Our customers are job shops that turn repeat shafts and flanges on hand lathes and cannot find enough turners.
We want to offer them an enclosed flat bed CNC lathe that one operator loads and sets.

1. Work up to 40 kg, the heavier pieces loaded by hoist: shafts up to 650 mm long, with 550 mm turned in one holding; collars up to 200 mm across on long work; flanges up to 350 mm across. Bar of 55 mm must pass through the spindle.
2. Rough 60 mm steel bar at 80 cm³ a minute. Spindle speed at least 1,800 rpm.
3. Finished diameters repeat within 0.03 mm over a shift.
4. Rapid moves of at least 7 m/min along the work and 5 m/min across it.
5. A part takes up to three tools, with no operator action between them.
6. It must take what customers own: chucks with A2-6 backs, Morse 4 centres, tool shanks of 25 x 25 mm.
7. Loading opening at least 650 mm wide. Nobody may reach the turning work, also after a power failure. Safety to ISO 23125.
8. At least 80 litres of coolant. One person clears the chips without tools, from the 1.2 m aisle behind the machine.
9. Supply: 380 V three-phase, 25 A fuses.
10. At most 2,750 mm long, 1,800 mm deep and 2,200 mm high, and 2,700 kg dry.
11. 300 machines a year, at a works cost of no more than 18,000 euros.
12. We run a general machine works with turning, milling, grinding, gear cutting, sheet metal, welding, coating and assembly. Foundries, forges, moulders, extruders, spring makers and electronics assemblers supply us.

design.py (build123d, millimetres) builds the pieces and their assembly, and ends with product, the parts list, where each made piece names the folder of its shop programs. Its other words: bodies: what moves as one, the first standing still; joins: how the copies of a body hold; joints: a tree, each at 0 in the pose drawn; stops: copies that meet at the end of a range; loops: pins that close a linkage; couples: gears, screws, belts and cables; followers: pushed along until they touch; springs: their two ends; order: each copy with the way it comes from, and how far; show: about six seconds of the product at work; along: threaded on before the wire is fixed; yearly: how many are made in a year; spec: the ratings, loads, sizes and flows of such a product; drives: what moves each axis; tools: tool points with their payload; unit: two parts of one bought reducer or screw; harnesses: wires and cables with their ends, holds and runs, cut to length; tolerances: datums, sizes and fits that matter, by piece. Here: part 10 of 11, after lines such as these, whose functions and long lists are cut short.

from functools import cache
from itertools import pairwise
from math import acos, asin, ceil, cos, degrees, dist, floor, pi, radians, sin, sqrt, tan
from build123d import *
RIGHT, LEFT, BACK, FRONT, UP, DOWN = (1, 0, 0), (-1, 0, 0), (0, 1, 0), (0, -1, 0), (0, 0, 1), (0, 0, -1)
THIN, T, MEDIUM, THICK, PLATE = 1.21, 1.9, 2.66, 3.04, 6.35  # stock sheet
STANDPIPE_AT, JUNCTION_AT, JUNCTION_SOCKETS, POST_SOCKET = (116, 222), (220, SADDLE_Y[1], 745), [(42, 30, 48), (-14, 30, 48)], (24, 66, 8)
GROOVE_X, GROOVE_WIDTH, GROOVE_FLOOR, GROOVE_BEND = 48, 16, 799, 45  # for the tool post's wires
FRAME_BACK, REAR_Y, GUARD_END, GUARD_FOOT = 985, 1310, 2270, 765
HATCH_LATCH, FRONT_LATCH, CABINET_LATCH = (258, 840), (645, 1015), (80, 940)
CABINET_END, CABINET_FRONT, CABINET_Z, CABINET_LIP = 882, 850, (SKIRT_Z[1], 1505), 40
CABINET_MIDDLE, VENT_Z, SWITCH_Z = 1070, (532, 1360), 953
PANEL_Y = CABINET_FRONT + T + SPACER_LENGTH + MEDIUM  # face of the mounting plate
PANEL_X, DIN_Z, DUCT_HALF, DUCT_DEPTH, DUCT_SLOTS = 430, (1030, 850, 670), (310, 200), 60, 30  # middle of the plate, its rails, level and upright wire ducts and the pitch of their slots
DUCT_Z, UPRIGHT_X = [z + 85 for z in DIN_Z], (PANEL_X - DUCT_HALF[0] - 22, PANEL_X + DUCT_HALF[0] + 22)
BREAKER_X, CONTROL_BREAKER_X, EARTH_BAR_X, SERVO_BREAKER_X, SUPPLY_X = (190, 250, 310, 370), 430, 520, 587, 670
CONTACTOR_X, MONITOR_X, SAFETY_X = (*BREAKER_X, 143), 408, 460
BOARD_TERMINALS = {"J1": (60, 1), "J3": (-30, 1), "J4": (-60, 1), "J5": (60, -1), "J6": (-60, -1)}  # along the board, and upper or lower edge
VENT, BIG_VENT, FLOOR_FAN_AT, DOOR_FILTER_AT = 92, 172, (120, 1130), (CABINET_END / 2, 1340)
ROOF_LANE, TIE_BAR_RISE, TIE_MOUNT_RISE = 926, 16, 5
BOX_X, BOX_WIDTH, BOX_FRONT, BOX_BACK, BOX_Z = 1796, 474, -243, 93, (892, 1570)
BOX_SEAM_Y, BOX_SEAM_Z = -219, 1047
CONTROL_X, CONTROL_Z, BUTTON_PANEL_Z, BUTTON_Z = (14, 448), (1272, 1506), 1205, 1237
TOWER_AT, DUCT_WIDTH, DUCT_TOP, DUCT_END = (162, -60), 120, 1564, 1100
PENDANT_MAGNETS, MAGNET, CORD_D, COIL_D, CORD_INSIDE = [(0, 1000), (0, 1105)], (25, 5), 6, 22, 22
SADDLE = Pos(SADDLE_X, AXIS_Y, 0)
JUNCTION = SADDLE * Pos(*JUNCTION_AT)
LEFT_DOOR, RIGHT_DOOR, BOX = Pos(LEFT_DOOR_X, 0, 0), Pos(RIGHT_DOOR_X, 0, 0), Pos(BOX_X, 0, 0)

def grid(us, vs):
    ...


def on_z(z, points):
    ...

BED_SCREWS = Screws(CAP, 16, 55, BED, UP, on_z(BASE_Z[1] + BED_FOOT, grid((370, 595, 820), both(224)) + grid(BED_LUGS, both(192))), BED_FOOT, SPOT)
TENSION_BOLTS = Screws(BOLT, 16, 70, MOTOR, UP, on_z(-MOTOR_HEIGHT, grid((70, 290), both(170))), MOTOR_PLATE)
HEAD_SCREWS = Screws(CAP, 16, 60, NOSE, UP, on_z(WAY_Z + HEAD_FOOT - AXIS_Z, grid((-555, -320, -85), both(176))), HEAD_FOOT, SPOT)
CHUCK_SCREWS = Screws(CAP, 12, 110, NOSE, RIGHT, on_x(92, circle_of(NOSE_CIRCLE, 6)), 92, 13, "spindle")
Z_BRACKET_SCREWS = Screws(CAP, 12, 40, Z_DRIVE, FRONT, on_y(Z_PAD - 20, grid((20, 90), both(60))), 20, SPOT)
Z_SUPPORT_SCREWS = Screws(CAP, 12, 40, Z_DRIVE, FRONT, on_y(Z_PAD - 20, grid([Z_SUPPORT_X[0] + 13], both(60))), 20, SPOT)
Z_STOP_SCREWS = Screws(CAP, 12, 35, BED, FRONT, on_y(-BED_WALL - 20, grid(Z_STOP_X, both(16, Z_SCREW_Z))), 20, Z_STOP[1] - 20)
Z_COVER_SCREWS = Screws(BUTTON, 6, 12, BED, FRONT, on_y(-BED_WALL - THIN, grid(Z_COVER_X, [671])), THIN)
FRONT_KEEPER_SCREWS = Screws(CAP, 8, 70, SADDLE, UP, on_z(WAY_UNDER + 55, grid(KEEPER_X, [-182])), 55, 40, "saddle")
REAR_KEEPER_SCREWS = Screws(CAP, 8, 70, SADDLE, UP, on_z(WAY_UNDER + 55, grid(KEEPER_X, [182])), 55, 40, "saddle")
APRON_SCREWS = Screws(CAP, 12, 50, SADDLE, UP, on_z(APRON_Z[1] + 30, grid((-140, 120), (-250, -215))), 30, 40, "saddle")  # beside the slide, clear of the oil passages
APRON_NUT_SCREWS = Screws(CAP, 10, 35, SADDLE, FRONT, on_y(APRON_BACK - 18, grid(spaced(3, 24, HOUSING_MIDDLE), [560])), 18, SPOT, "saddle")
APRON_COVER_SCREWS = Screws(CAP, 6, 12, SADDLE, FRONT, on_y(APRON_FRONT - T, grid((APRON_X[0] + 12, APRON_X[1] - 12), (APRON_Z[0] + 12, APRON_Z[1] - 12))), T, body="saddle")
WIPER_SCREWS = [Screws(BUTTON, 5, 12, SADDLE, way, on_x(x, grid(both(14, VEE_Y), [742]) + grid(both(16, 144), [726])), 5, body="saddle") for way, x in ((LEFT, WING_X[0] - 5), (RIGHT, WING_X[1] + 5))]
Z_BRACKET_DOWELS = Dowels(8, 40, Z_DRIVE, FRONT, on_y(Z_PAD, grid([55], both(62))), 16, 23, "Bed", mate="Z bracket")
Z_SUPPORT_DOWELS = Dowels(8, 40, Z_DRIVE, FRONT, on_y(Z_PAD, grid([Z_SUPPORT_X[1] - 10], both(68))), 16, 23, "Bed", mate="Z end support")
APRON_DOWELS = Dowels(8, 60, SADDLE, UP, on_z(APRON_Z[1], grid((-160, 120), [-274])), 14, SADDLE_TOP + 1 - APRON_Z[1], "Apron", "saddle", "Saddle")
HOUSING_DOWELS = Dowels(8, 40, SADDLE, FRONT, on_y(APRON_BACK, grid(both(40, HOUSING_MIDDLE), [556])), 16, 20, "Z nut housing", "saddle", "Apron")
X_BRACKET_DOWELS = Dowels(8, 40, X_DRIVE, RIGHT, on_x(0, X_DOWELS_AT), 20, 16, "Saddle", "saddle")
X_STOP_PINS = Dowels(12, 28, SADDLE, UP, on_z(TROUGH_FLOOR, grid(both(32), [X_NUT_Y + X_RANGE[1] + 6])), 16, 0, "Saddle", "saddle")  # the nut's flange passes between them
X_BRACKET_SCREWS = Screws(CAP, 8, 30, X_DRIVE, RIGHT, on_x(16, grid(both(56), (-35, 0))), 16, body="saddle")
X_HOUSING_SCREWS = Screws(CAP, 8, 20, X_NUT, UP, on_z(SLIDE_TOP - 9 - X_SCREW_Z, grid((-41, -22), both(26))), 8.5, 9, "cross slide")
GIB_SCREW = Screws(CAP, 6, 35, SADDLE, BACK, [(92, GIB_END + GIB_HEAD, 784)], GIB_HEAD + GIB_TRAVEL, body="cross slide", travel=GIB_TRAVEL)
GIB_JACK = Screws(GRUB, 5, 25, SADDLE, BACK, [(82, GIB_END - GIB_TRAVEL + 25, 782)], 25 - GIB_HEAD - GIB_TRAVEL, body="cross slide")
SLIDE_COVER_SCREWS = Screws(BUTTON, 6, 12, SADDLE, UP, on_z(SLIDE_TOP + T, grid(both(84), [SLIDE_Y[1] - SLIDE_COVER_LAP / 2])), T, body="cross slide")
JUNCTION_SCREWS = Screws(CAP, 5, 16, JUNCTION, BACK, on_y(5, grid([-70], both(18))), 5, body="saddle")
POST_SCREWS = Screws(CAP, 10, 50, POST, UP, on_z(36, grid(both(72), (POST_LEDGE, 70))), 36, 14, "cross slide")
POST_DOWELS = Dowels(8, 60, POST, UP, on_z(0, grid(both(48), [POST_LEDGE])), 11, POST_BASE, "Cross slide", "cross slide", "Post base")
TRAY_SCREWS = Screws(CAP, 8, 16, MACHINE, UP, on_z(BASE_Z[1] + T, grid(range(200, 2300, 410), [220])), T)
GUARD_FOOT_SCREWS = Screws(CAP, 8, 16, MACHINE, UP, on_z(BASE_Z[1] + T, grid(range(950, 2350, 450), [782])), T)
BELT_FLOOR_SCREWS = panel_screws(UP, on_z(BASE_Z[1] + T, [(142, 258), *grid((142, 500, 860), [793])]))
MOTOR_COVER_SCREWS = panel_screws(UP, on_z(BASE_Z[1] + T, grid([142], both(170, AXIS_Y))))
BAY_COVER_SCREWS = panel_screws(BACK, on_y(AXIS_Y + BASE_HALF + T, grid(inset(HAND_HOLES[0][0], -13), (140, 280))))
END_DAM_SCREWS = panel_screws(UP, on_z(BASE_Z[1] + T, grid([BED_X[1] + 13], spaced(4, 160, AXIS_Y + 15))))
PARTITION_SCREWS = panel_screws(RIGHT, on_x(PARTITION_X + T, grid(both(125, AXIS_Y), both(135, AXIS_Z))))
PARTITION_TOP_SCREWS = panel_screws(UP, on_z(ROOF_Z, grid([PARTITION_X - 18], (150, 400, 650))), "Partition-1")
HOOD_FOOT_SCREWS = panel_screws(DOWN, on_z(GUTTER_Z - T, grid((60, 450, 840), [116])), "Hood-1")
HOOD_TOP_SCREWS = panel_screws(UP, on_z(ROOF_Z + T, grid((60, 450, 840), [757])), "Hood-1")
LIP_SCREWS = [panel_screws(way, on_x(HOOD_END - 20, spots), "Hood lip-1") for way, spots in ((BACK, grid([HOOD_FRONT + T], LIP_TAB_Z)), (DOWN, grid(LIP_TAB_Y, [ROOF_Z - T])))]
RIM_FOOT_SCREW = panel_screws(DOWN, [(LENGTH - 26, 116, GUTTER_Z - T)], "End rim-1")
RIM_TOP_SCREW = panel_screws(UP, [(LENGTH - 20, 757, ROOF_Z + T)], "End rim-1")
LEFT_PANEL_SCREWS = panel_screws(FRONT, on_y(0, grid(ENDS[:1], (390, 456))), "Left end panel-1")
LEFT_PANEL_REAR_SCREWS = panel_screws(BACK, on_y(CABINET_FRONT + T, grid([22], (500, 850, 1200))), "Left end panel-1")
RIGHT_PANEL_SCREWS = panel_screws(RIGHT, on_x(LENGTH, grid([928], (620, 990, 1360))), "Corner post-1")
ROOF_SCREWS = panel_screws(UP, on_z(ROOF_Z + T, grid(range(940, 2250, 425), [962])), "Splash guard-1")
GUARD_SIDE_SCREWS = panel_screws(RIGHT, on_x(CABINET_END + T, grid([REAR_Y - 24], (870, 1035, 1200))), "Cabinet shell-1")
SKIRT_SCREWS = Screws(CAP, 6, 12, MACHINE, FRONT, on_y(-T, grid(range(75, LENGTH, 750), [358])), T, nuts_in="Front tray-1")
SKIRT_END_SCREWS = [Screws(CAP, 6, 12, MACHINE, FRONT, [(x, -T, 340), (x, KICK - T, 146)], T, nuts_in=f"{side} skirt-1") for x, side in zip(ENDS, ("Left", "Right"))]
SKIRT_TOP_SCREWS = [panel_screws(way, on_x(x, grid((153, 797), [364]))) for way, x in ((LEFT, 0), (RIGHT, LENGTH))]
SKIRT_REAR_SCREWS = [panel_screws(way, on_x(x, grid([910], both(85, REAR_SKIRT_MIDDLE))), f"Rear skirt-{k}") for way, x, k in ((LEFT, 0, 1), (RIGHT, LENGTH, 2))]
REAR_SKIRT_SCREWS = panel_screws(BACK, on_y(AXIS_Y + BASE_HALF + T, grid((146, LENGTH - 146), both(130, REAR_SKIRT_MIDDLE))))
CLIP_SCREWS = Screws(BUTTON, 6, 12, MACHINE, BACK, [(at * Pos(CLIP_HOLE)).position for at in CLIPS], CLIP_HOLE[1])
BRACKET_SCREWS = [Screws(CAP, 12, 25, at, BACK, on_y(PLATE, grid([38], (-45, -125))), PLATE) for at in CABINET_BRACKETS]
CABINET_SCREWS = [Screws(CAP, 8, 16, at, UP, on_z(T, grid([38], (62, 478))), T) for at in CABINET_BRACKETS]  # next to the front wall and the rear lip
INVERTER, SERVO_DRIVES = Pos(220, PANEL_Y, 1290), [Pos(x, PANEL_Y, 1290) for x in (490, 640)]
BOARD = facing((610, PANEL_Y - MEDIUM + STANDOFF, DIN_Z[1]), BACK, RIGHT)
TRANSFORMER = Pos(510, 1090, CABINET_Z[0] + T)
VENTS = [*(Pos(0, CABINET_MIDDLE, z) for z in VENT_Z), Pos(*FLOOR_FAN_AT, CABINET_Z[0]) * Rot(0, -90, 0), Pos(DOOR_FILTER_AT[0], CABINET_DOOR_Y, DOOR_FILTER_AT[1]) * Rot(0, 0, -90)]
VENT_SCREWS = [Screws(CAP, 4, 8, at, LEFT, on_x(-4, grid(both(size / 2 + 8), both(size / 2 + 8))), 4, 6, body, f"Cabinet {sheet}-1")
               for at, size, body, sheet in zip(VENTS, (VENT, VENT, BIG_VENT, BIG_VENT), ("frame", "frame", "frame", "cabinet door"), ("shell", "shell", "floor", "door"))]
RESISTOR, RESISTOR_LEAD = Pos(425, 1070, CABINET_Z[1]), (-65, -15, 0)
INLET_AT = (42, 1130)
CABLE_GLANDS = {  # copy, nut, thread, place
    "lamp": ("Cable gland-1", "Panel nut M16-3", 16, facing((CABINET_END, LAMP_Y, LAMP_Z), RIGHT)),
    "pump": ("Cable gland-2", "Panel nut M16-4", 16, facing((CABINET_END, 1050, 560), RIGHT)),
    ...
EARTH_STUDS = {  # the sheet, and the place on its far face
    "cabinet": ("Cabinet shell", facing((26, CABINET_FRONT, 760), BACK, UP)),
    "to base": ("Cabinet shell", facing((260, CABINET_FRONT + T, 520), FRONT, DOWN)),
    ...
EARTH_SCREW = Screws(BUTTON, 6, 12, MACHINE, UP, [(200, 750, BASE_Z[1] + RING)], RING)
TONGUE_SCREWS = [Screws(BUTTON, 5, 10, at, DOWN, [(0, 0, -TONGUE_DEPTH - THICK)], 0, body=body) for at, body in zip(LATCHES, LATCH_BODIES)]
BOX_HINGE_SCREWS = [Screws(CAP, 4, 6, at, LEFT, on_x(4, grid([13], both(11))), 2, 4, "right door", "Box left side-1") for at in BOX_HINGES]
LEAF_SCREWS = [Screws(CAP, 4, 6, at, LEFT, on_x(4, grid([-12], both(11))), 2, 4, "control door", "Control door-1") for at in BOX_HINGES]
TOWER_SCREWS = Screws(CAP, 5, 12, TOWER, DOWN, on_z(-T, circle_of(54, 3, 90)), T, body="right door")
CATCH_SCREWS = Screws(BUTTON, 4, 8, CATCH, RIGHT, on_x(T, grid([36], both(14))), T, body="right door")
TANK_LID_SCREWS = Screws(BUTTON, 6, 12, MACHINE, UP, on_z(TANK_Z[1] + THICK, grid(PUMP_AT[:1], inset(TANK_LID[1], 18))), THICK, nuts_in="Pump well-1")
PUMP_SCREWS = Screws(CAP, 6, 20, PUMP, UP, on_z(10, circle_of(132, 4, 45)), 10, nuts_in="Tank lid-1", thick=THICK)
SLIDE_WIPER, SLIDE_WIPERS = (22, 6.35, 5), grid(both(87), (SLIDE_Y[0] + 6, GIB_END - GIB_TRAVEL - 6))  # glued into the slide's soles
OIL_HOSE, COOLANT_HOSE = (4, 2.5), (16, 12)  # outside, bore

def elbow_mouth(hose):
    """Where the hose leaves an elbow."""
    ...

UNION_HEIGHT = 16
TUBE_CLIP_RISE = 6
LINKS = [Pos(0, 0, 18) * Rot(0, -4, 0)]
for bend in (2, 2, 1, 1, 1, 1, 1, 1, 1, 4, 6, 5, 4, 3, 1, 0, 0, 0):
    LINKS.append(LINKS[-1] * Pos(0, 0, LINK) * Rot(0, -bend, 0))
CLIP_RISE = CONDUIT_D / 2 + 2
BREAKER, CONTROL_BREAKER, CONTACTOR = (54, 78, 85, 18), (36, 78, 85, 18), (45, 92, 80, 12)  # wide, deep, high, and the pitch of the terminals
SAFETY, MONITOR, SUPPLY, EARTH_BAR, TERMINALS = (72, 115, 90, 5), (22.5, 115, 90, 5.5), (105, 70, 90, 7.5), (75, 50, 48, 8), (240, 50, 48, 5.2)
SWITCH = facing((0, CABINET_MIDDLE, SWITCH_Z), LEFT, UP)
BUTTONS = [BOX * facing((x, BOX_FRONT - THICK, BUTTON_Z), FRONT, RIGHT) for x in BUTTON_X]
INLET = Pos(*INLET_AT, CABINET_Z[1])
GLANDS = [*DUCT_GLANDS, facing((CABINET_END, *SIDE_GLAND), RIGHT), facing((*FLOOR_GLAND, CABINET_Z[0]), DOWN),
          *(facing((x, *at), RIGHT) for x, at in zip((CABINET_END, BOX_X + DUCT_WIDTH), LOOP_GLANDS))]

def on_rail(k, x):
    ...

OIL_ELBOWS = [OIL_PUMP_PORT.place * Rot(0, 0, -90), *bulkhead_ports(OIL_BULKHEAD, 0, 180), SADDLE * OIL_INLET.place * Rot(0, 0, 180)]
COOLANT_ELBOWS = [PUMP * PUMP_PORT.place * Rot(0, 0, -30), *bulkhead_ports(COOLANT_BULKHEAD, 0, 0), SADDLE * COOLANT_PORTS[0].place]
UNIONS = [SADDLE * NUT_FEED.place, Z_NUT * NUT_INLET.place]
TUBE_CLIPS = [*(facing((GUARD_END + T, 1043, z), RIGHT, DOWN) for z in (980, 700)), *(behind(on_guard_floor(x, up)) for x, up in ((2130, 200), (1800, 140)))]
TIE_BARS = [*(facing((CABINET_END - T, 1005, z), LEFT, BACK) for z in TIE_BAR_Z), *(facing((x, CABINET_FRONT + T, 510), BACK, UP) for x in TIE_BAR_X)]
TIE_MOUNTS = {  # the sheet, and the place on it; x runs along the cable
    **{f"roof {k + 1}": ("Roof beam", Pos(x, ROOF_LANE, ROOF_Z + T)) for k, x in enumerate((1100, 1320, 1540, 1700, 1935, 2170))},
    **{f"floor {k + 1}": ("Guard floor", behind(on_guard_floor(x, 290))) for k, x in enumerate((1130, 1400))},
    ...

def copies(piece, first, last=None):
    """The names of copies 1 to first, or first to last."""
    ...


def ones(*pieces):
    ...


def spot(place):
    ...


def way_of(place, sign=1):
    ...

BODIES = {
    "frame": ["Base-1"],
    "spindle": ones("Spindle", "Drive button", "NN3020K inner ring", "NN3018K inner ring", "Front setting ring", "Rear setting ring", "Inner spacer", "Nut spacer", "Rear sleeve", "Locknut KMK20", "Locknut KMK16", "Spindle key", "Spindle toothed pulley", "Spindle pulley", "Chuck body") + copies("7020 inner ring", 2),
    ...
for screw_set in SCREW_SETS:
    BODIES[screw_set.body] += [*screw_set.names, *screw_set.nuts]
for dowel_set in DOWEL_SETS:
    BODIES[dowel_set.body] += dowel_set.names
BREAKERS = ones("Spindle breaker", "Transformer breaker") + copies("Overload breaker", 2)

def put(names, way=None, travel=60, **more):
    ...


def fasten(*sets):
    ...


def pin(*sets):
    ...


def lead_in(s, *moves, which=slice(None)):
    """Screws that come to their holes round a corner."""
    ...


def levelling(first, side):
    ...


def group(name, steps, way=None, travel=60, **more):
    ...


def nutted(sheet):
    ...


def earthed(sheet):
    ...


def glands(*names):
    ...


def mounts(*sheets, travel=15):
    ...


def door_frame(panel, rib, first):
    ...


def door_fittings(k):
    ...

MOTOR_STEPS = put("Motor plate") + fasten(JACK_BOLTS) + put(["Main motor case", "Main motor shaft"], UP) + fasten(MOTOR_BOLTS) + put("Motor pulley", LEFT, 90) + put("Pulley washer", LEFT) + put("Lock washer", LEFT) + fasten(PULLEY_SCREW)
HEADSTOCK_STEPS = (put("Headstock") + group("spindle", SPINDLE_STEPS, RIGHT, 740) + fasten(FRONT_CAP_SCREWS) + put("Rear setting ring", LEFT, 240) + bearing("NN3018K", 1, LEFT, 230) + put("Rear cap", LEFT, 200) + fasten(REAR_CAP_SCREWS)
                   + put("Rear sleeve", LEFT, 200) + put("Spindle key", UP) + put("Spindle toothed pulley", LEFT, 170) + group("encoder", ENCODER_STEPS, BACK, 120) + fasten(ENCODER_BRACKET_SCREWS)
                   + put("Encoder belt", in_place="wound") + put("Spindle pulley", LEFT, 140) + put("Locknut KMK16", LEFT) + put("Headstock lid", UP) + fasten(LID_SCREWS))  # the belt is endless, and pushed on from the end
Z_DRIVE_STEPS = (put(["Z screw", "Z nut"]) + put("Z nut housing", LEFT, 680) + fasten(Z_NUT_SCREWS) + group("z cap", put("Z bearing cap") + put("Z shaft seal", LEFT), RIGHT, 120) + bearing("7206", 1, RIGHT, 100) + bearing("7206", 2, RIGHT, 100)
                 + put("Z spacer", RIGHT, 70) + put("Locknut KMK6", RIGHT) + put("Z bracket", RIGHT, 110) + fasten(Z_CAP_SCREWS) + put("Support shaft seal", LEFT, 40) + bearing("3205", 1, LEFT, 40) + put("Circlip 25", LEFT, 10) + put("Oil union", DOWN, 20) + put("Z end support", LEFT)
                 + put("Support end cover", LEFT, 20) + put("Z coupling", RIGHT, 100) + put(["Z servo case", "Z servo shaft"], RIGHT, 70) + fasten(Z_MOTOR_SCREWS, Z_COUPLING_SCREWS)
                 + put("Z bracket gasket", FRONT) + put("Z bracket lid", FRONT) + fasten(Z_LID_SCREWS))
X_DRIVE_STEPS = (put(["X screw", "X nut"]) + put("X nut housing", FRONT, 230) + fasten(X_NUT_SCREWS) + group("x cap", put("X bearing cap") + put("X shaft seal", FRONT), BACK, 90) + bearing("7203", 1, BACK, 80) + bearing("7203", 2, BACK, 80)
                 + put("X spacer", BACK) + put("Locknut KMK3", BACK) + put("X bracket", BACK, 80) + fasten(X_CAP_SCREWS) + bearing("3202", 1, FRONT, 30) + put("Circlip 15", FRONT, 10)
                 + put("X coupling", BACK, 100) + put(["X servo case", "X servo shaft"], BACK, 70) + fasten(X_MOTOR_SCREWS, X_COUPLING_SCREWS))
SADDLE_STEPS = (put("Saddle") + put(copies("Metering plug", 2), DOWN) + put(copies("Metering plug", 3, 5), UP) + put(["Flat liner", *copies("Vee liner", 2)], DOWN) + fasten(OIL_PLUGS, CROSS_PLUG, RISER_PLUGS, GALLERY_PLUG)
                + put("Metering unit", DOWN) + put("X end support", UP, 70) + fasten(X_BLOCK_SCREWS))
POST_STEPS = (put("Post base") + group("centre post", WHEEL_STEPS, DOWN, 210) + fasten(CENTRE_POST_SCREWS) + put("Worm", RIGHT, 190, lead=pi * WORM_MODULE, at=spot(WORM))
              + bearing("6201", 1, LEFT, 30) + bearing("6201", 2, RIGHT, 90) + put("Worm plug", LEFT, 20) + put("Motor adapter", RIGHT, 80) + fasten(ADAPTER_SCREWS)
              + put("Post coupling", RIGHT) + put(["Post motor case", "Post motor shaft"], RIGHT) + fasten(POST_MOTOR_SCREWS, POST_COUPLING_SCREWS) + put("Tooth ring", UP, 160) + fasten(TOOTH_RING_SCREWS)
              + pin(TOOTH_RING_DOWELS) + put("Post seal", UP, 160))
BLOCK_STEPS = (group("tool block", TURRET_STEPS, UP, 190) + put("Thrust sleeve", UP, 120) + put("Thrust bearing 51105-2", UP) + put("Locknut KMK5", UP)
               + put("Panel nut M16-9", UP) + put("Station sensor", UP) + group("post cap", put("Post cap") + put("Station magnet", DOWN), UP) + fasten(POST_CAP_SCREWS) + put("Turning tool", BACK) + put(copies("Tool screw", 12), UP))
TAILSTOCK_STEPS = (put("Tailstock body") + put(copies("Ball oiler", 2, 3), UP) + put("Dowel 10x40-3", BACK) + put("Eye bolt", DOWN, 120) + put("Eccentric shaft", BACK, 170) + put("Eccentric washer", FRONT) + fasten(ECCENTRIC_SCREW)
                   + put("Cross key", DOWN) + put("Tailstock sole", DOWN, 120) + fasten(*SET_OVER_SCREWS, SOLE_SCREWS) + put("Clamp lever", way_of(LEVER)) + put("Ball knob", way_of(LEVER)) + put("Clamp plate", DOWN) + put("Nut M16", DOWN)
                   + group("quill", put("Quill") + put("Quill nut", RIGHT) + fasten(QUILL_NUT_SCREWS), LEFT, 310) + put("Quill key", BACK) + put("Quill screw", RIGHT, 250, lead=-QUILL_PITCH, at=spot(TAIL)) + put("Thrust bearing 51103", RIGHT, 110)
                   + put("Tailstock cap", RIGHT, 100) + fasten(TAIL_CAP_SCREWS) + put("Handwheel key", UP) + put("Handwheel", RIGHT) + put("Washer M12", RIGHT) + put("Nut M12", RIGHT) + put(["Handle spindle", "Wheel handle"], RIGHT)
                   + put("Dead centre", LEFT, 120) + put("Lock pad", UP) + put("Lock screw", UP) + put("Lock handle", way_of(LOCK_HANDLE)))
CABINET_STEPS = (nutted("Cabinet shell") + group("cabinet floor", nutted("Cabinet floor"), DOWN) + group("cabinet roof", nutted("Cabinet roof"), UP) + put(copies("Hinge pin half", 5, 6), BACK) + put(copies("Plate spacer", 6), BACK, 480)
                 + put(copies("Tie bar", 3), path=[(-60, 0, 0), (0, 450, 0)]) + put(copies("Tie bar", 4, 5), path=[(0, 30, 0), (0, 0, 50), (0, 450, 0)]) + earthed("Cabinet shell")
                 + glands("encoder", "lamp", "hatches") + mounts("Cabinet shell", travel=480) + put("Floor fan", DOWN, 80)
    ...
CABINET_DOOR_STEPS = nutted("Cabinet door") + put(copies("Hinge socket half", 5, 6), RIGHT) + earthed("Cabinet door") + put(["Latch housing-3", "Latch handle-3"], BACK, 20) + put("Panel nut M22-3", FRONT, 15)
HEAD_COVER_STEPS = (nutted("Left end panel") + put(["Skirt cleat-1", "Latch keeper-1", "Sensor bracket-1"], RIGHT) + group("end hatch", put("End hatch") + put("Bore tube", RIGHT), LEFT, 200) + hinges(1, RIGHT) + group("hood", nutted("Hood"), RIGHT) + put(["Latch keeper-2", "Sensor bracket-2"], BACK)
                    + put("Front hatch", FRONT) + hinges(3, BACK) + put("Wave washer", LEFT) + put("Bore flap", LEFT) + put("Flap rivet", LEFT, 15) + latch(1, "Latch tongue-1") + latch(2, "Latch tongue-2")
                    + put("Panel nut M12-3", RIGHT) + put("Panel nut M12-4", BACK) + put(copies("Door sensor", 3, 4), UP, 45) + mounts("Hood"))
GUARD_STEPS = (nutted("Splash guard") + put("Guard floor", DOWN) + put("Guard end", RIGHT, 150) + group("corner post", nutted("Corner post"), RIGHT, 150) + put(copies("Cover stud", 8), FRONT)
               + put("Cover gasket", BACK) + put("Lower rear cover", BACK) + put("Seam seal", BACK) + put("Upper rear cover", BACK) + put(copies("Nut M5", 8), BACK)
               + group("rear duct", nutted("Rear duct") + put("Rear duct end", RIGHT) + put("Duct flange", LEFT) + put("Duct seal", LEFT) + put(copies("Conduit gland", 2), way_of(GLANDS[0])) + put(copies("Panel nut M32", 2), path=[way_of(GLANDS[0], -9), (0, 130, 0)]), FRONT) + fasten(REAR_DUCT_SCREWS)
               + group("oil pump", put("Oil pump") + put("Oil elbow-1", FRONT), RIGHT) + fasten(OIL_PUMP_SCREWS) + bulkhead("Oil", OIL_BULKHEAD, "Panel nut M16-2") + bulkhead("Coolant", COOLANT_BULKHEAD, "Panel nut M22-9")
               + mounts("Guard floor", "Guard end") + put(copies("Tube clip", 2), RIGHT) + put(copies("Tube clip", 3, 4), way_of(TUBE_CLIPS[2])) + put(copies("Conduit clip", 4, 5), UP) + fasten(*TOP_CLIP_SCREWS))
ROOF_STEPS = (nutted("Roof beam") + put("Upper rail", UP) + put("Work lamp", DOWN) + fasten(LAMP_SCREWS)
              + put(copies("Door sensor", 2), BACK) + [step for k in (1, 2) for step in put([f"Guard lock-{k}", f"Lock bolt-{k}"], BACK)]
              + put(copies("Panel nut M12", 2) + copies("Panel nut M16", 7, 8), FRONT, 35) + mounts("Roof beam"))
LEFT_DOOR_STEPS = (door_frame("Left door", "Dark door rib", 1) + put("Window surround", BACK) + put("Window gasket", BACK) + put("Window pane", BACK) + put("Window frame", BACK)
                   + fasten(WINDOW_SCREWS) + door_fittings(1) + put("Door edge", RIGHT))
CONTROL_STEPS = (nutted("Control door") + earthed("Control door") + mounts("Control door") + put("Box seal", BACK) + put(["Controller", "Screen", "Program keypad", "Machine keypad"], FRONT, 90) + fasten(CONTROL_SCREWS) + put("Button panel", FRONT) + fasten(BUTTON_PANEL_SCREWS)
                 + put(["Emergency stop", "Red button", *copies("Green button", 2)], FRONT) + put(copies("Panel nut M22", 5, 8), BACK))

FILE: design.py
CHIN_STEPS = put("Box chin") + group("pocket", put("Pocket liner") + put("Pocket end-1", DOWN) + put("Pocket end-2", UP), BACK, 160)
RIGHT_DOOR_STEPS = (door_frame("Right door", "White door rib", 3) + group("box side", nutted("Box left side"), FRONT, 220) + put("Box right side", FRONT, 220) + group("chin", CHIN_STEPS, FRONT, 160) + group("box frame", put("Box frame") + put("Box collar-1", FRONT) + put("Box collar-2", FRONT), UP, 540)
                    + put("Box top", UP, 100) + earthed("Right door") + put("Duct floor", UP)
                    + group("cable duct", put("Cable duct") + mounts("Cable duct"), UP, 100) + put("Duct end", BACK) + put("Conduit gland-6", RIGHT) + put("Panel nut M32-6", path=[(5 - DUCT_WIDTH / 2, 0, 0), (0, 0, -90)])
                    + put("Duct plug", DOWN, 10) + mounts("Box top", "Box left side")
                    + door_fittings(2) + put("Signal tower", UP) + fasten(TOWER_SCREWS) + put("Antenna", LEFT) + put("Panel nut M12-5", RIGHT, 15)
                    + group("pendant", put(["Pendant", "Pendant cord"]) + put(copies("Pendant magnet", 2), LEFT) + put("Lead gland", UP), path=[(0, 0, -CORD_INSIDE - 3), (0, -200, 0)]) + put("Panel nut M16", path=[(0, 0, BOX_SEAM_Z + 50 - BOX_Z[0]), (0, -150, 0)])
                    + put("Magnet catch", path=[(-15, 0, 0), (0, -60, 0)]) + fasten(CATCH_SCREWS) + group("control door", CONTROL_STEPS, FRONT, 90)
                    + [step for k in (1, 2) for step in put([f"Box hinge fixed leaf-{k}", f"Box hinge door leaf-{k}"], LEFT)] + fasten(*BOX_HINGE_SCREWS, *LEAF_SCREWS))
TANK_STEPS = (put("Tank trough") + put("Tank baffle", FRONT, 620) + put("Tank end-1", FRONT) + put("Tank rear end", BACK) + put(copies("Tank socket", 2) + copies("Tank lug", 2), BACK)
              + put("Tray runner-1", UP) + put("Tray runner-2", UP) + group("pump well", nutted("Pump well") + put("Well end", RIGHT), RIGHT)
              + put(copies("Tank foot", 2), DOWN) + put(copies("Nut M10", 2), UP, 40) + put(["Drain plug", "Sight glass"], BACK) + group("tank lid", nutted("Tank lid"), UP) + fasten(TANK_LID_SCREWS) + put("Coolant pump", UP, 180) + fasten(PUMP_SCREWS)
              + put("Coolant elbow-1", BACK) + put(copies("Chip tray", 2), UP))
LIP_WAY = [(50, 0, 0), (0, 45, -40), (0, 65, 0), (300, 0, 0), (0, -65, 0), (0, -45, 40), (0, -900, 0)]  # under the rib of the half-shut door
TONGUE_WAY = [(DOOR_FILTER_AT[0] - CABINET_LATCH[0], 0, 0), (0, 0, DOOR_FILTER_AT[1] - CABINET_LATCH[1]), (0, 120, 0)]
ORDER = (
    put("Base") + levelling(0, -1) + levelling(1, 1) + put(copies("Levelling pad", 6), DOWN, 10) + group("main motor", MOTOR_STEPS, LEFT, 600)
    + lead_in(TENSION_BOLTS, (0, -200, 0), which=slice(0, 4, 2)) + lead_in(TENSION_BOLTS, (0, 200, 0), which=slice(1, 4, 2))
    + put("Bed", UP) + fasten(BED_SCREWS) + put(copies("Stop block", 2), FRONT) + fasten(Z_STOP_SCREWS) + put("Saddle buffer-1", RIGHT, 20) + put("Saddle buffer-2", LEFT, 20) + put(["Tailstock buffer-1", "Deck gland-1"], UP, 120)
    + group("headstock", HEADSTOCK_STEPS, UP, 100) + fasten(HEAD_SCREWS) + put(copies("Dowel 12x60", 2), UP, 70) + put("Blanking plug-1", FRONT) + put("Blanking plug-2", BACK)
    + put(copies("V belt", 4), in_place="wound")  # endless belts, laid on with the motor raised
    + group("partition", nutted("Partition"), path=[(62, 0, 0), (0, 0, 800)]) + fasten(PARTITION_SCREWS)
    + group("z drive", Z_DRIVE_STEPS, FRONT, 200) + fasten(Z_BRACKET_SCREWS, Z_SUPPORT_SCREWS) + pin(Z_BRACKET_DOWELS, Z_SUPPORT_DOWELS) + put("Z screw cover", FRONT, 150) + fasten(Z_COVER_SCREWS)
    + group("saddle", SADDLE_STEPS, UP) + put("Front keeper", FRONT) + put("Rear keeper", BACK) + fasten(FRONT_KEEPER_SCREWS, REAR_KEEPER_SCREWS) + put(["Oil elbow-4", "Coolant elbow-4"], DOWN)
    + put("Apron", path=[(0, 0, -UNION_HEIGHT - 1), (0, -150, 0)]) + fasten(APRON_SCREWS, APRON_NUT_SCREWS) + pin(APRON_DOWELS, HOUSING_DOWELS) + put("Apron cover", FRONT) + fasten(APRON_COVER_SCREWS) + put([*copies("Vee wiper", 2), *copies("Flat wiper", 2)], UP, 80) + fasten(*WIPER_SCREWS)
    + pin(X_BRACKET_DOWELS) + group("x drive", X_DRIVE_STEPS, BACK, 360) + lead_in(X_BRACKET_SCREWS, (250, 0, 0), which=slice(2)) + lead_in(X_BRACKET_SCREWS, (-250, 0, 0), which=slice(2, 4)) + pin(X_STOP_PINS)
    + group("cross slide", put("Cross slide") + put("Ball oiler-1", UP) + put(copies("Slide wiper", len(SLIDE_WIPERS)), DOWN) + put("Gib", BACK, 490) + fasten(GIB_JACK, GIB_SCREW), FRONT, 500) + fasten(X_HOUSING_SCREWS) + put("Groove cover", UP) + put("Slide cover", UP) + fasten(SLIDE_COVER_SCREWS)
    + put("Junction box", BACK) + fasten(JUNCTION_SCREWS) + group("tool post", POST_STEPS, UP) + fasten(POST_SCREWS) + BLOCK_STEPS + pin(POST_DOWELS)
    + put("Standpipe", UP) + put(["Coolant cock", "Cock plug"], UP) + put("Nozzle connector", UP) + put("Coolant nozzle", UP) + put("Nozzle tip", way_of(LINKS[-1]))
    + group("tailstock", TAILSTOCK_STEPS, RIGHT, 600) + put("Tailstock buffer-2", UP, 100)
    + put(["Chuck body", *copies("Chuck jaw", 3)], RIGHT) + lead_in(CHUCK_SCREWS, (55, 0, 0), (0, 0, 600)) + put("Workpiece", RIGHT, 80)
    + group("front tray", nutted("Front tray") + group("lower rail", put("Lower rail") + put("Rail ledge", BACK), UP) + put("Sill", UP), FRONT, 300) + fasten(TRAY_SCREWS)
    + put(["Front partition seal", "Rear partition seal"], RIGHT, 25)
    + put("Motor cover", LEFT) + put("Belt floor", UP) + fasten(MOTOR_COVER_SCREWS, BELT_FLOOR_SCREWS, EARTH_SCREW)
    + put([*copies("Cabinet bracket", 2), "Bay cover"], BACK) + fasten(*BRACKET_SCREWS, BAY_COVER_SCREWS) + group("cabinet", CABINET_STEPS, BACK, 450) + [step for s in CABINET_SCREWS for step in lead_in(s, (0, 0, 50), (0, 450, 0))]
    + group("head cover", HEAD_COVER_STEPS, LEFT, 1000) + fasten(HOOD_FOOT_SCREWS, PARTITION_TOP_SCREWS, LEFT_PANEL_SCREWS) + lead_in(LEFT_PANEL_REAR_SCREWS, (0, 80, 0), (40, 0, 0), (0, 420, 0))
    + group("splash guard", GUARD_STEPS, BACK, 600) + fasten(GUARD_FOOT_SCREWS, GUARD_SIDE_SCREWS)
    + group("roof", ROOF_STEPS, UP, 160) + fasten(HOOD_TOP_SCREWS, ROOF_SCREWS) + glands("pump", "roof") + put("Conduit gland-5", RIGHT) + put("Panel nut M32-5", path=[(-70, 0, 0), (0, 150, 0)]) + put("Door buffer-1", UP) + put("Nut M6-1", DOWN, 15)
    + put("Conduit gland-3", RIGHT) + put("Panel nut M32-3", path=[(-70, 0, 0), (0, 0, 40), (0, 400, 0)]) + put(copies("Conduit clip", 3), BACK) + fasten(CLIP_SCREWS)
    + group("left door", LEFT_DOOR_STEPS, RIGHT, 2300)
    + group("hood lip", nutted("Hood lip"), path=LIP_WAY, aside=dict.fromkeys(BODIES["left door"], (200, 0, 0))) + fasten(*LIP_SCREWS)
    + group("right door", RIGHT_DOOR_STEPS, RIGHT, 720)
    + group("right end", put("Right end panel") + put(["Skirt cleat-2", "End dam"], LEFT) + group("end rim", nutted("End rim") + put("Door jamb", LEFT), LEFT)
            + group("wheel cover", put("Wheel cover") + put("Wheel cover end-1", FRONT) + put("Wheel cover end-2", BACK), RIGHT), RIGHT, 80)
    + fasten(RIM_FOOT_SCREW, RIM_TOP_SCREW, RIGHT_PANEL_SCREWS) + lead_in(END_DAM_SCREWS, (0, 0, 900), (-1100, 0, 0), (0, -900, 0)) + put("Door buffer-2", UP, 80) + put("Nut M6-2", DOWN, 15)
    + put(["Pan sealant", "Gutter sealant"], in_place="poured")
    + group("left rear skirt", nutted("Rear skirt-1"), BACK, 200) + group("right rear skirt", nutted("Rear skirt-2"), BACK, 200) + fasten(REAR_SKIRT_SCREWS)
    + group("left skirt", nutted("Left skirt"), LEFT) + group("right skirt", nutted("Right skirt"), RIGHT) + fasten(*SKIRT_TOP_SCREWS, *SKIRT_REAR_SCREWS)
    + put([*copies("Wire duct cover", 3), *copies("Upright duct cover", 2)], path=[(0, 40, 0), (20, 0, 0), (0, 400, 0)])
    + put("Door seal", BACK) + group("cabinet door", CABINET_DOOR_STEPS, path=[(0, 0, 22), (0, 60, 0)])
    + put("Cabinet tongue", path=[(0, -10, 0), *TONGUE_WAY]) + lead_in(TONGUE_SCREWS[2], *TONGUE_WAY) + put("Door filter", BACK) + fasten(VENT_SCREWS[3])
    + put("Front skirt", FRONT) + fasten(SKIRT_SCREWS, *SKIRT_END_SCREWS) + group("tank", TANK_STEPS, BACK, 1100) + put("Wrench", UP)
)

# ---------------------------------------------------------------- wiring and hoses
# Supply: 380 V three-phase, fused at 25 A (4 x 6 mm2), through the supply gland and the main switch to the breakers; earth bar to cabinet, base, doors, control supply and motors.
#   spindle breaker 20 A (6 mm2), contactor 1, inverter: main motor 5.5 kW (4 x 4), standstill monitor and braking resistor (3 x 2.5)
#   transformer breaker set to 6 A, transformer 220 V 4 kVA: servo breaker 10 A, contactor 5, servo drives 1 and 2 to the Z and X servos (4 x 1.5 and an encoder cable each);
#   control breaker 2 A: oil pump (3 x 0.75) and control supply
#   overload breaker 1, contactor 2: coolant pump (4 x 0.75); overload breaker 2, contactors 3 and 4: post motor, both ways (4 x 0.75)
# Control supply: 24 V, 6 A: controller, safety relay, relay board; behind the board's fuse of 3 A the work lamp, both fans and the sensors.
#   A bridge between its terminals earths its 0 V; it is not among the wires
#   Emergency stop (two channels) or an open hatch: the drives brake; after its delay the safety relay takes their torque off (STO) and drops all contactors. It reads the mirror contacts of 1 and 5.
#   An open sliding door: STO on inverter and servo drives, and contactors 2 to 4 drop. In setting mode, chosen by an access code, the pendant's wheel steps an axis while its enabling switch is held.
#   The guard locks are shot by their springs. They are drawn back only while no spindle run is called for and the monitor finds the motor at a standstill; the inverter runs only once both report shot.
#   The controller works the drives by a bus; through the relay board it works the inverter and contactors 2 to 4, and reads the station sensor.
#   Spindle encoder, buttons, pendant, signal tower and aerial go straight to the controller.
# Two wires in one terminal share a twin ferrule.
def end(on, by, frame, at, out, **more):
    row = tuple(Vector(out).cross(Vector(more["exit"]))) if "exit" in more else BACK if out[0] else RIGHT
    return {"on": on, "by": by, "at": spot(frame * Pos(at)), "out": out, "row": row, **more}


def gland(k):
    return {"by": f"Conduit gland-{k}", "at": spot(GLANDS[k - 1] * Pos(0, 0, 8)), "along": way_of(GLANDS[k - 1])}


def clips(first, places):
    return {f"clip {k}": {"by": f"Conduit clip-{k}", "at": spot(at * Pos(0, CLIP_RISE, 0)), "along": RIGHT} for k, at in enumerate(places, first)}


def cable(kind, start, finish, nets, amps, pins=(1, 1)):
    """Its cores take the pins in turn, from these at the two ends."""
    colours = POWER_COLOURS[:3] + SIGNAL_COLOURS[1:] if "PE" in nets else SIGNAL_COLOURS
    cores = [[net, str(pins[0] + k), str(pins[1] + k), *((POWER_COLOURS[3], 0) if net == "PE" else (colours[k], amps))] for k, net in enumerate(nets.split())]
    return {"kind": kind, "from": start, "to": finish, "cores": cores}


def wires(nets, mm2, colour, amps, *stops):
    """Single wires from stop to stop; a stop is an end, with the first of its pins if that isn't 1."""
    stops = [(stop, 1) if isinstance(stop, str) else stop for stop in stops]
    return [[net, f"{a}.{i + k}", f"{b}.{j + k}", f"{mm2} mm2 flex {colour}", amps] for (a, i), (b, j) in pairwise(stops) for k, net in enumerate(nets.split())]


def earths(mm2, *pairs):
    return [wire for pair in pairs for wire in wires("PE", mm2, POWER_COLOURS[3], 0, *pair)]


def terminals(on, rail, x, size, side, layer):
    """On the upper (1) or lower (-1) side of a rail device."""
    return end(on, "ferrule", on_rail(rail, x), (0, layer, side * size[2] / 2), (0, 0, side), pitch=size[3])


def row(name, side=-1):
    """The plate's wires come to the terminal rows from above, the machine's cables from below."""
    return terminals(f"Terminal row-{1 + (ROW_X[name] > PANEL_X)}", 2, ROW_X[name], TERMINALS, side, ROW_LAYER)


def ring(name):
    at = EARTH_STUDS[name][1]
    return {"on": f"Earth stud-{list(EARTH_STUDS).index(name) + 1}", "by": "ring M5", "at": spot(at * Pos(0, 0, T)), "out": tuple(at.x_axis.direction), "row": way_of(at), "fitted_in_place": True}


def through(name):
    by, *_, at = CABLE_GLANDS[name]
    return {"by": by, "at": spot(at * Pos(0, 0, 5)), "along": way_of(at)}


def tied(*via):
    return {"via": list(via), "cover": "ties"}


def ties(d, *names):
    """A bundle so thick, on these tie mounts."""
    return {name: {"tie": f"Tie mount-{k}", "at": spot(at * Pos(0, 0, TIE_MOUNT_RISE + d / 2)), "along": tuple(at.x_axis.direction)} for k, (name, (_, at)) in enumerate(TIE_MOUNTS.items(), 1) if name.split()[0] in names}


def bar_ties(d, *lanes):
    """A bundle so thick, at its place along each tie bar that it crosses."""
    return {f"bar {k}": {"tie": f"Tie bar-{k}", "at": spot(at * Pos(lane, 0, TIE_BAR_RISE + d / 2)), "along": tuple(at.y_axis.direction)} for k, (at, lane) in enumerate(zip(TIE_BARS, lanes), 1) if lane is not None}


def loom(name, after, upright, layer, ends, laid, side_ways=None):
    """Wires dressed into the ducts. An end goes through the nearest slot of the level duct that it faces, or by its side way into the upright one; the first end is the root."""
    y, ways = PANEL_Y + layer, {}
    for key, e in ends.items():
        x, _, z = tip = tuple(round(c, 2) for c in Vector(e["at"]) + Vector(e["out"]) * 5)
        ways[key] = [tip, *((side_ways or {}).get(key) or [(PANEL_X + DUCT_SLOTS * round((x - PANEL_X) / DUCT_SLOTS), y, min(DUCT_Z, key=lambda duct: abs(duct - z - 40 * e["out"][2])))])]
    nodes = {way[-1] for way in ways.values()} | {(upright, y, z) for z in DUCT_Z}
    lines = [*ways.values(), sorted(p for p in nodes if p[0] == upright), *(sorted(p for p in nodes if p[2] == z) for z in DUCT_Z)]
    links = [link for line in lines for a, b in pairwise(line) for link in ((a, b), (b, a))]
    tips, holds, runs = {way[0]: key for key, way in ways.items()}, {}, []

    def follow(start, path, behind):
        while len(ahead := [b for a, b in links if a == path[-1] and b != behind]) == 1:
            path, behind = path + ahead, path[-1]
        last, finish = path[-1], tips.get(path[-1], f"fork {len(holds) + 1}")
        if ahead:
            way = (Vector(last) - Vector(behind)).normalized()
            path[-1] = tuple(Vector(last) - way * 15)
            holds[finish] = {"at": path[-1], "along": tuple(way)}
        corners = [b for a, b, c in zip(path, path[1:], path[2:]) if dist(a, b) + dist(b, c) > dist(a, c) + 1]
        runs.append({"via": [start, round(sum(dist(*leg) for leg in pairwise(path)) - 6 * len(corners)), *corners, finish], "dressed": True})
        for point in ahead:
            follow(finish, [path[-1], last, point], last)

    root = next(iter(tips))
    follow(tips[root], [root], None)
    ends = {key: {word: e[word] for word in ("board", "ref", "out")} if "board" in e else e for key, e in ends.items()}
    return {"name": name, "after": after, "ends": ends, "holds": holds, "runs": runs, "wires": laid}


def servo_cables(axis, power, feedback, pins=(1, 1)):
    return [cable("4x1.5 screened robot cable", *power, f"{axis}U {axis}V {axis}W PE", 6), cable("4x0.25 screened robot cable", *feedback, f"{axis}5V {axis}0V {axis}SD+ {axis}SD-", 0.15, pins)]


def drive_ends(k):
    on, at, how = f"Servo drive-{k}", SERVO_DRIVES[k - 1], {"fitted_in_place": True, "keyed": "label of its axis"}
    return {"power": end(on, "pluggable 5.08 4", at, (0, 140, -80), BACK, **how), "feedback": end(on, "D-sub 9", at, (0, 180, 0), BACK, **how)}


def sensor_ends(first, places):
    return {f"sensor {k}": end(f"Door sensor-{k}", "lead", at, (0, 0, -40), way_of(at, -1)) for k, at in enumerate(places, first)}


def sensor_cables(start, *numbers):
    return [{"kind": "3x0.25 cable", "from": start, "to": f"sensor {k}", "cores": [["+24F", "1", "1", "brown", 0.05], ["0V", "2", "2", "blue", 0.05], [f"D{k}", str(pin), "3", "black", 0.05]]} for pin, k in enumerate(numbers, 3)]


def lock_cable(k):
    return {"kind": "4x0.25 cable", "from": "locks row", "to": f"lock {k}", "cores": [["UNLOCK", "1", "1", "white", 0.25], ["0V", "2", "2", "blue", 0.25], ["+24F", "3", "3", "brown", 0.02], [f"B{k}", str(3 + k), "4", "black", 0.02]]}


def servo_ends(axis, frame, length, sockets, reach, away):
    return {name: end(f"{axis} servo case-1", by, frame, Vector(x, 0, 0) + Vector(sockets) * reach, sockets, exit=away, fitted_in_place=True) for name, by, x in (("motor", "M23 4", length - 70), ("encoder", "M17 7", length - 20))}


def saddle_harness(name, k, ends, runs, hanging, cables, **holds):
    """Through the rear duct, then hanging in a conduit to the saddle's junction box."""
    socket = end("Junction box-1", frame=JUNCTION, at=JUNCTION_SOCKETS[k - 1], out=UP, fitted_in_place=True, **(SERVO_PLUG, POST_PLUG)[k - 1])
    return {"name": name, "after": "@splash guard", "ends": {**ends, "saddle": socket}, "holds": {"gland": gland(k), **holds}, "runs": [*runs, {"via": ["gland", *hanging, "saddle"], "cover": CONDUIT}], "cables": cables}


def hose(name, size, start, finish, *way, **holds):
    """A hose between two fittings, each given as its copy and the place of its mouth."""
    ends = {key: {"on": on, "by": "fitting", "at": spot(at), "out": way_of(at)} for key, (on, at) in (("in", start), ("out", finish))}
    return {"name": name, "ends": ends, "holds": holds, "runs": [["in", *way, "out"]], "cables": [{"kind": f"PU hose {size[0]}x{size[1]}", "d": size[0], "from": "in", "to": "out"}]}


OIL_ENDS = [(f"Oil elbow-{k + 1}", at * elbow_mouth(OIL_HOSE)) for k, at in enumerate(OIL_ELBOWS)]
COOLANT_ENDS = [(f"Coolant elbow-{k + 1}", at * elbow_mouth(COOLANT_HOSE)) for k, at in enumerate(COOLANT_ELBOWS)]

UNION_ENDS = [(name, at * Pos(0, 0, UNION_HEIGHT)) for name, at in zip(ones("Metering unit", "Oil union"), UNIONS)]
OIL_CLIPS = {f"clip {k + 1}": {"by": f"Tube clip-{k + 1}", "at": spot(at * Pos(0, 0, TUBE_CLIP_RISE)), "along": tuple(at.x_axis.direction)} for k, at in enumerate(TUBE_CLIPS)}
POWER_COLOURS, SIGNAL_COLOURS, CONDUIT = ("brown", "black", "grey", "green-yellow"), tuple("brown blue white green yellow pink grey red black violet grey-pink red-blue white-green brown-green".split()), "grey conduit 19"
POST_NETS, STATION_NETS, INVERTER_NETS, IO_NETS = "TU TV TW PE", "+24F 0V T1 T2 T3 T4", "FWD REV 0V ALARM SVC AGND", "M03 M04 M08 TLF TLR T1 T2 T3 T4 SAFE ALARM SVC AGND 0V"
SERVO_PLUG, POST_PLUG = {"by": "M23 8"}, {"by": "heavy-duty 10", "amps": 16, "keyed": "pins on the way in, sockets on the way out"}
POWER_LAYER, ROW_LAYER, CONTROL_LAYER = 42, 24, 19  # from the mounting plate
ROW_X = {"primary": 190, "secondary": 220, "oil": 280, "coolant": 310, "post": 370, "fans": 490, "doors": 520, "locks": 550, "lamp": 574, "panel": 604, "hatches": 640, "stations": 670}
SWITCH_TERMINALS = [end("Switch block-1", "ferrule", SWITCH, (35 * side, 0, -INLET_AT[0]), (0, 0, side), pitch=15, row=BACK) for side in (1, -1)]
POWER_ENDS = {
    "switch": SWITCH_TERMINALS[1], "stud": ring("cabinet"),
    **{f"{name}{k + 1}": terminals(on, 0, BREAKER_X[k], BREAKER, side, POWER_LAYER) for k, on in enumerate(BREAKERS) for name, side in (("line ", 1), ("q", -1))},
    **{name: terminals("Control breaker-1", 0, CONTROL_BREAKER_X, CONTROL_BREAKER, side, POWER_LAYER) for name, side in (("line 5", 1), ("q5", -1))},
    **{name: terminals("Servo breaker-1", 0, SERVO_BREAKER_X, BREAKER, side, POWER_LAYER) for name, side in (("line 6", 1), ("q6", -1))},
    **{f"k{k} {name}": terminals(f"Contactor-{k}", 1, x, CONTACTOR, side, POWER_LAYER) for k, x in enumerate(CONTACTOR_X, 1) for name, side in (("in", 1), ("out", -1))},
    **{name: terminals("Earth bar-1", 0, EARTH_BAR_X, EARTH_BAR, side, 30) for name, side in (("upper bar", 1), ("lower bar", -1))},
    **{f"drive {k}": end(f"Servo drive-{k}", "ferrule", at, (0, POWER_LAYER, -100), DOWN, pitch=7.5) for k, at in enumerate(SERVO_DRIVES, 1)},
    **{name: row(name, 1) for name in ("primary", "secondary", "oil", "coolant", "post")},
    "inverter": end("Inverter-1", "ferrule", INVERTER, (30, POWER_LAYER, -125), DOWN, pitch=12), "supply": terminals("Control supply-1", 0, SUPPLY_X + 30, SUPPLY, -1, POWER_LAYER),
    "monitor": terminals("Standstill monitor-1", 1, MONITOR_X, MONITOR, -1, POWER_LAYER),
}
POWER_WIRES = [
    *wires("L1 L2 L3", 10, "black", 20, "switch", "line 1"), *wires("L1 L2 L3", 6, "black", 4, "line 1", "line 2", "line 3", "line 4"),
    *wires("1L1 1L2 1L3", 6, "black", 14, "q1", "k1 in"), *wires("R S T", 6, "black", 14, "k1 out", "inverter"), *wires("SU SV SW", 1.5, "black", 0.01, ("inverter", 5), "monitor"),
    *wires("2L1 2L2 2L3", 1.5, "black", 6, "q2", "primary"), *wires("A B C", 2.5, "red", 10, "secondary", "line 6"),
    *wires("6A 6B 6C", 2.5, "red", 9, "q6", "k5 in"), *wires("7A 7B 7C", 2.5, "red", 9, "k5 out", "drive 1", "drive 2"),
    *wires("A B", 2.5, "red", 1, "line 6", "line 5"), *wires("5A 5B", 1, "red", 1, "oil", "q5", "supply"),
    *wires("3L1 3L2 3L3", 1, "black", 0.4, "q3", "k2 in"), *wires("CU CV CW", 1, "black", 0.4, "k2 out", "coolant"),
    *wires("4L1 4L2 4L3", 1, "black", 0.5, "q4", "k4 in", "k3 in"), *wires("TU TV TW", 1, "black", 0.5, "k3 out", "post"),
    *[wire for k, net in enumerate(("TU", "TV", "TW"), 1) for wire in wires(net, 1, "black", 0.5, ("k3 out", k), ("k4 out", 4 - k))],
    *earths(6, (("switch", 4), "lower bar"), (("lower bar", 2), "stud"), ("upper bar", ("inverter", 4))),
    *earths(1.5, *((("upper bar", k + 1), (f"drive {k}", 4)) for k in (1, 2)), *((("lower bar", k), stop) for k, stop in enumerate((("primary", 4), ("oil", 3), ("coolant", 4), ("post", 4), ("supply", 3)), 3))),
]
CONTROL_ENDS = {
    "inverter": end("Inverter-1", "ferrule", INVERTER, (60, CONTROL_LAYER, -125), DOWN, pitch=4), "supply": terminals("Control supply-1", 0, SUPPLY_X + 30, SUPPLY, 1, CONTROL_LAYER),
    **{ref: {"board": "Relay board-1", "ref": ref, "at": spot(BOARD * Pos(x, -32 * side, 6)), "out": (0, 0, side)} for ref, (x, side) in BOARD_TERMINALS.items()},
    **{f"k{k}": terminals(f"Contactor-{k}", 1, x, CONTACTOR, 1, CONTROL_LAYER) for k, x in enumerate(CONTACTOR_X, 1)}, "monitor": terminals("Standstill monitor-1", 1, MONITOR_X, MONITOR, 1, CONTROL_LAYER),
    **{name: terminals("Safety relay-1", 1, SAFETY_X, SAFETY, side, CONTROL_LAYER) for name, side in (("safety out", 1), ("safety in", -1))},
    **{f"drive {k}": end(f"Servo drive-{k}", "ferrule", at, (-30, CONTROL_LAYER, -100), DOWN, pitch=4) for k, at in enumerate(SERVO_DRIVES, 1)},
    **{name: row(name, 1) for name in ("fans", "lamp", "doors", "locks", "panel", "hatches", "stations")},
}
CONTROL_WIRES = [
    *wires("+24V 0V", 0.75, "blue", 2.5, "supply", "J1", "safety out"), *wires("+24V 0V", 0.75, "blue", 2, ("supply", 3), "panel"), *wires("+24F 0V", 0.75, "blue", 1.7, ("J6", 2), "doors", "lamp", "fans"),
    *wires("E1 E2 E3 E4", 0.5, "blue", 0.05, "safety in", ("panel", 3)), *wires("D1 D2", 0.5, "blue", 0.05, ("safety in", 5), ("doors", 3)), *wires("D3 D4", 0.5, "blue", 0.05, ("safety in", 7), ("hatches", 3)),
    *wires("+24F 0V", 0.5, "blue", 0.6, ("J6", 2), "hatches"), *wires("+24F", 0.5, "blue", 0.05, "hatches", ("locks", 3)), *wires("0V", 0.5, "blue", 0.5, ("hatches", 2), ("locks", 2)),
    *wires("UNLOCK", 0.5, "blue", 0.5, ("safety out", 6), "locks"), *wires("B1 B2", 0.5, "blue", 0.02, ("safety in", 9), ("locks", 4)), *wires("P0 P1 P2", 0.5, "blue", 0.02, ("safety in", 11), ("panel", 7)),
    *wires("STO1 STO2", 0.5, "blue", 0.05, ("safety out", 7), ("inverter", 7)), *wires("STO3 STO4", 0.5, "blue", 0.05, ("safety out", 9), ("drive 1", 3), ("drive 2", 3)),
    *wires("FWD REV", 0.5, "white", 0.02, "J3", ("safety out", 11)), *wires("STILL", 0.5, "blue", 0.02, ("monitor", 3), ("safety out", 14)), *wires("MAINS", 0.75, "blue", 0.5, ("safety out", 5), "k1", "k5"),
    *wires("+24V", 0.75, "blue", 0.15, "safety out", "monitor", ("k1", 3)), *wires("MIRROR", 0.75, "blue", 0.02, ("k1", 4), ("k5", 3)), *wires("EDM", 0.75, "blue", 0.02, ("k5", 4), ("safety out", 13)),
    *wires("SAFE", 0.75, "blue", 0.7, "J6", ("safety out", 3)), *wires("ENABLE", 0.75, "blue", 0.05, ("safety out", 4), "drive 1", "drive 2"), *wires("0V", 0.75, "blue", 0.05, ("safety out", 2), ("drive 1", 2), ("drive 2", 2)),
    *[wire for k, net in enumerate(("COOL", "POSTF", "POSTR"), 1) for wire in wires(net, 0.75, "blue", 0.25, ("J4", k), f"k{k + 1}")], *wires("0V", 0.75, "blue", 1.1, ("J4", 4), ("monitor", 2), *((f"k{k}", 2) for k in (4, 3, 2, 1, 5))),
    *wires(INVERTER_NETS, 0.5, "white", 0.02, "J3", "inverter"), *wires(STATION_NETS, 0.5, "blue", 0.05, "J5", "stations"),
]
SIDE_WAYS = {name: [*way, (UPRIGHT_X[0], PANEL_Y + POWER_LAYER, way[0][2])] for name, way in (("switch", on_z(875, grid([INLET_AT[0]], (CABINET_MIDDLE, PANEL_Y + POWER_LAYER)))), ("stud", [(26, PANEL_Y + POWER_LAYER, 815)]))}
SOCKETS = {name: end("Controller-1", by, BOX, (x, BOX_FRONT + y, CONTROL_Z[0] + 13), DOWN, fitted_in_place=True, keyed="its label") for name, by, x, y in (
    ("power", "pluggable 5.08 3", 120, 56), ("buttons", "pluggable 3.81 6", 200, 30), ("bus", "RJ45", 205, 56), ("tower in", "pluggable 3.81 4", 238, 56), ("io", "D-sub 15", 290, 58),
    ("spindle", "D-sub 9", 350, 56), ("jog", "D-sub 15", 402, 56), ("radio", "SMA", 400, 28))}
BUTTON_ENDS = {name: end(on, "ferrule", at, (0, 10 * -at.y_axis.direction.Z, -32), DOWN, pitch=4) for name, on, at in zip(("stop", "on", "start", "hold"), ("Emergency stop-1", *copies("Green button", 2), "Red button-1"), BUTTONS)}
DUCT_WAYS = [on_z(z, grid((CABINET_END - 50, CABINET_END + 50, 1200, 1500), [REAR_Y - 35])) for z in (1322, 1295)]
GROOVE = SADDLE * Pos(0, 0, GROOVE_FLOOR + 4.5)
HARNESSES = [
    {
        "name": "Supply",
        "after": "@cabinet",
        "ends": {"mains": {"by": "open", "at": spot(INLET * Pos(0, 0, 24)), "out": DOWN}, "switch": SWITCH_TERMINALS[0]},
        "holds": {"gland": {"by": "Supply gland-1", "at": spot(INLET), "along": UP}, **ties(13.4, "supply")},
        "runs": [["mains", 24, "gland", 270, "supply", 258, "switch"]],
        "cables": [cable("4x6 mains cable", "mains", "switch", "0L1 0L2 0L3 PE", 20)],
    },
    loom("Power loom", "@cabinet", UPRIGHT_X[0], POWER_LAYER, POWER_ENDS, POWER_WIRES, SIDE_WAYS),
    loom("Control loom", "Terminal row-2", UPRIGHT_X[1], CONTROL_LAYER, CONTROL_ENDS, CONTROL_WIRES),
    {
        "name": "Transformer",
        "after": "@cabinet",
        "ends": {"primary": row("primary"), "secondary": row("secondary"), **{name: end("Transformer-1", "ferrule", TRANSFORMER, at, out, pitch=7) for name, at, out in (("in", (-90, 0, 250), LEFT), ("out", (-70, -15, 250), FRONT))}},
        "runs": [["primary", 350, "in"], ["secondary", 335, "out"]],
        "cables": [cable("4x1.5 cable", "primary", "in", "2L1 2L2 2L3 PE", 6), cable("3x2.5 cable", "secondary", "out", "A B C", 10)],
    },
    {
        "name": "Brake",
        "after": "@cabinet",
        "ends": {"inverter": end("Inverter-1", "ferrule", INVERTER, (60, 100, -125), DOWN, pitch=12), "resistor": end("Braking resistor-1", "lead", RESISTOR, RESISTOR_LEAD, DOWN)},
        "runs": [["inverter", 490, "resistor"]],
        "cables": [cable("3x2.5 silicone cable", "inverter", "resistor", "P+ PB PE", 3.3)],
    },
    {
        "name": "Fans",
        "after": "@cabinet",
        "ends": {"row": row("fans"), "side": end("Filter fan-1", "lead", VENTS[0], (35, -VENT / 2, 0), FRONT), "floor": end("Floor fan-1", "lead", VENTS[2], (55, -BIG_VENT / 2, 0), FRONT)},
        "holds": {**bar_ties(6, *[None] * 4, -80), **ties(6, "fans")},
        "runs": [{"via": via, "cover": "sleeve"} for via in (["row", 255, "bar 5", 220, "fans", 295, "side"], ["fans", 245, "floor"])],
        "wires": wires("+24F 0V", 0.5, "blue", 0.2, "row", "side") + wires("+24F 0V", 0.5, "blue", 0.8, "row", "floor"),
    },
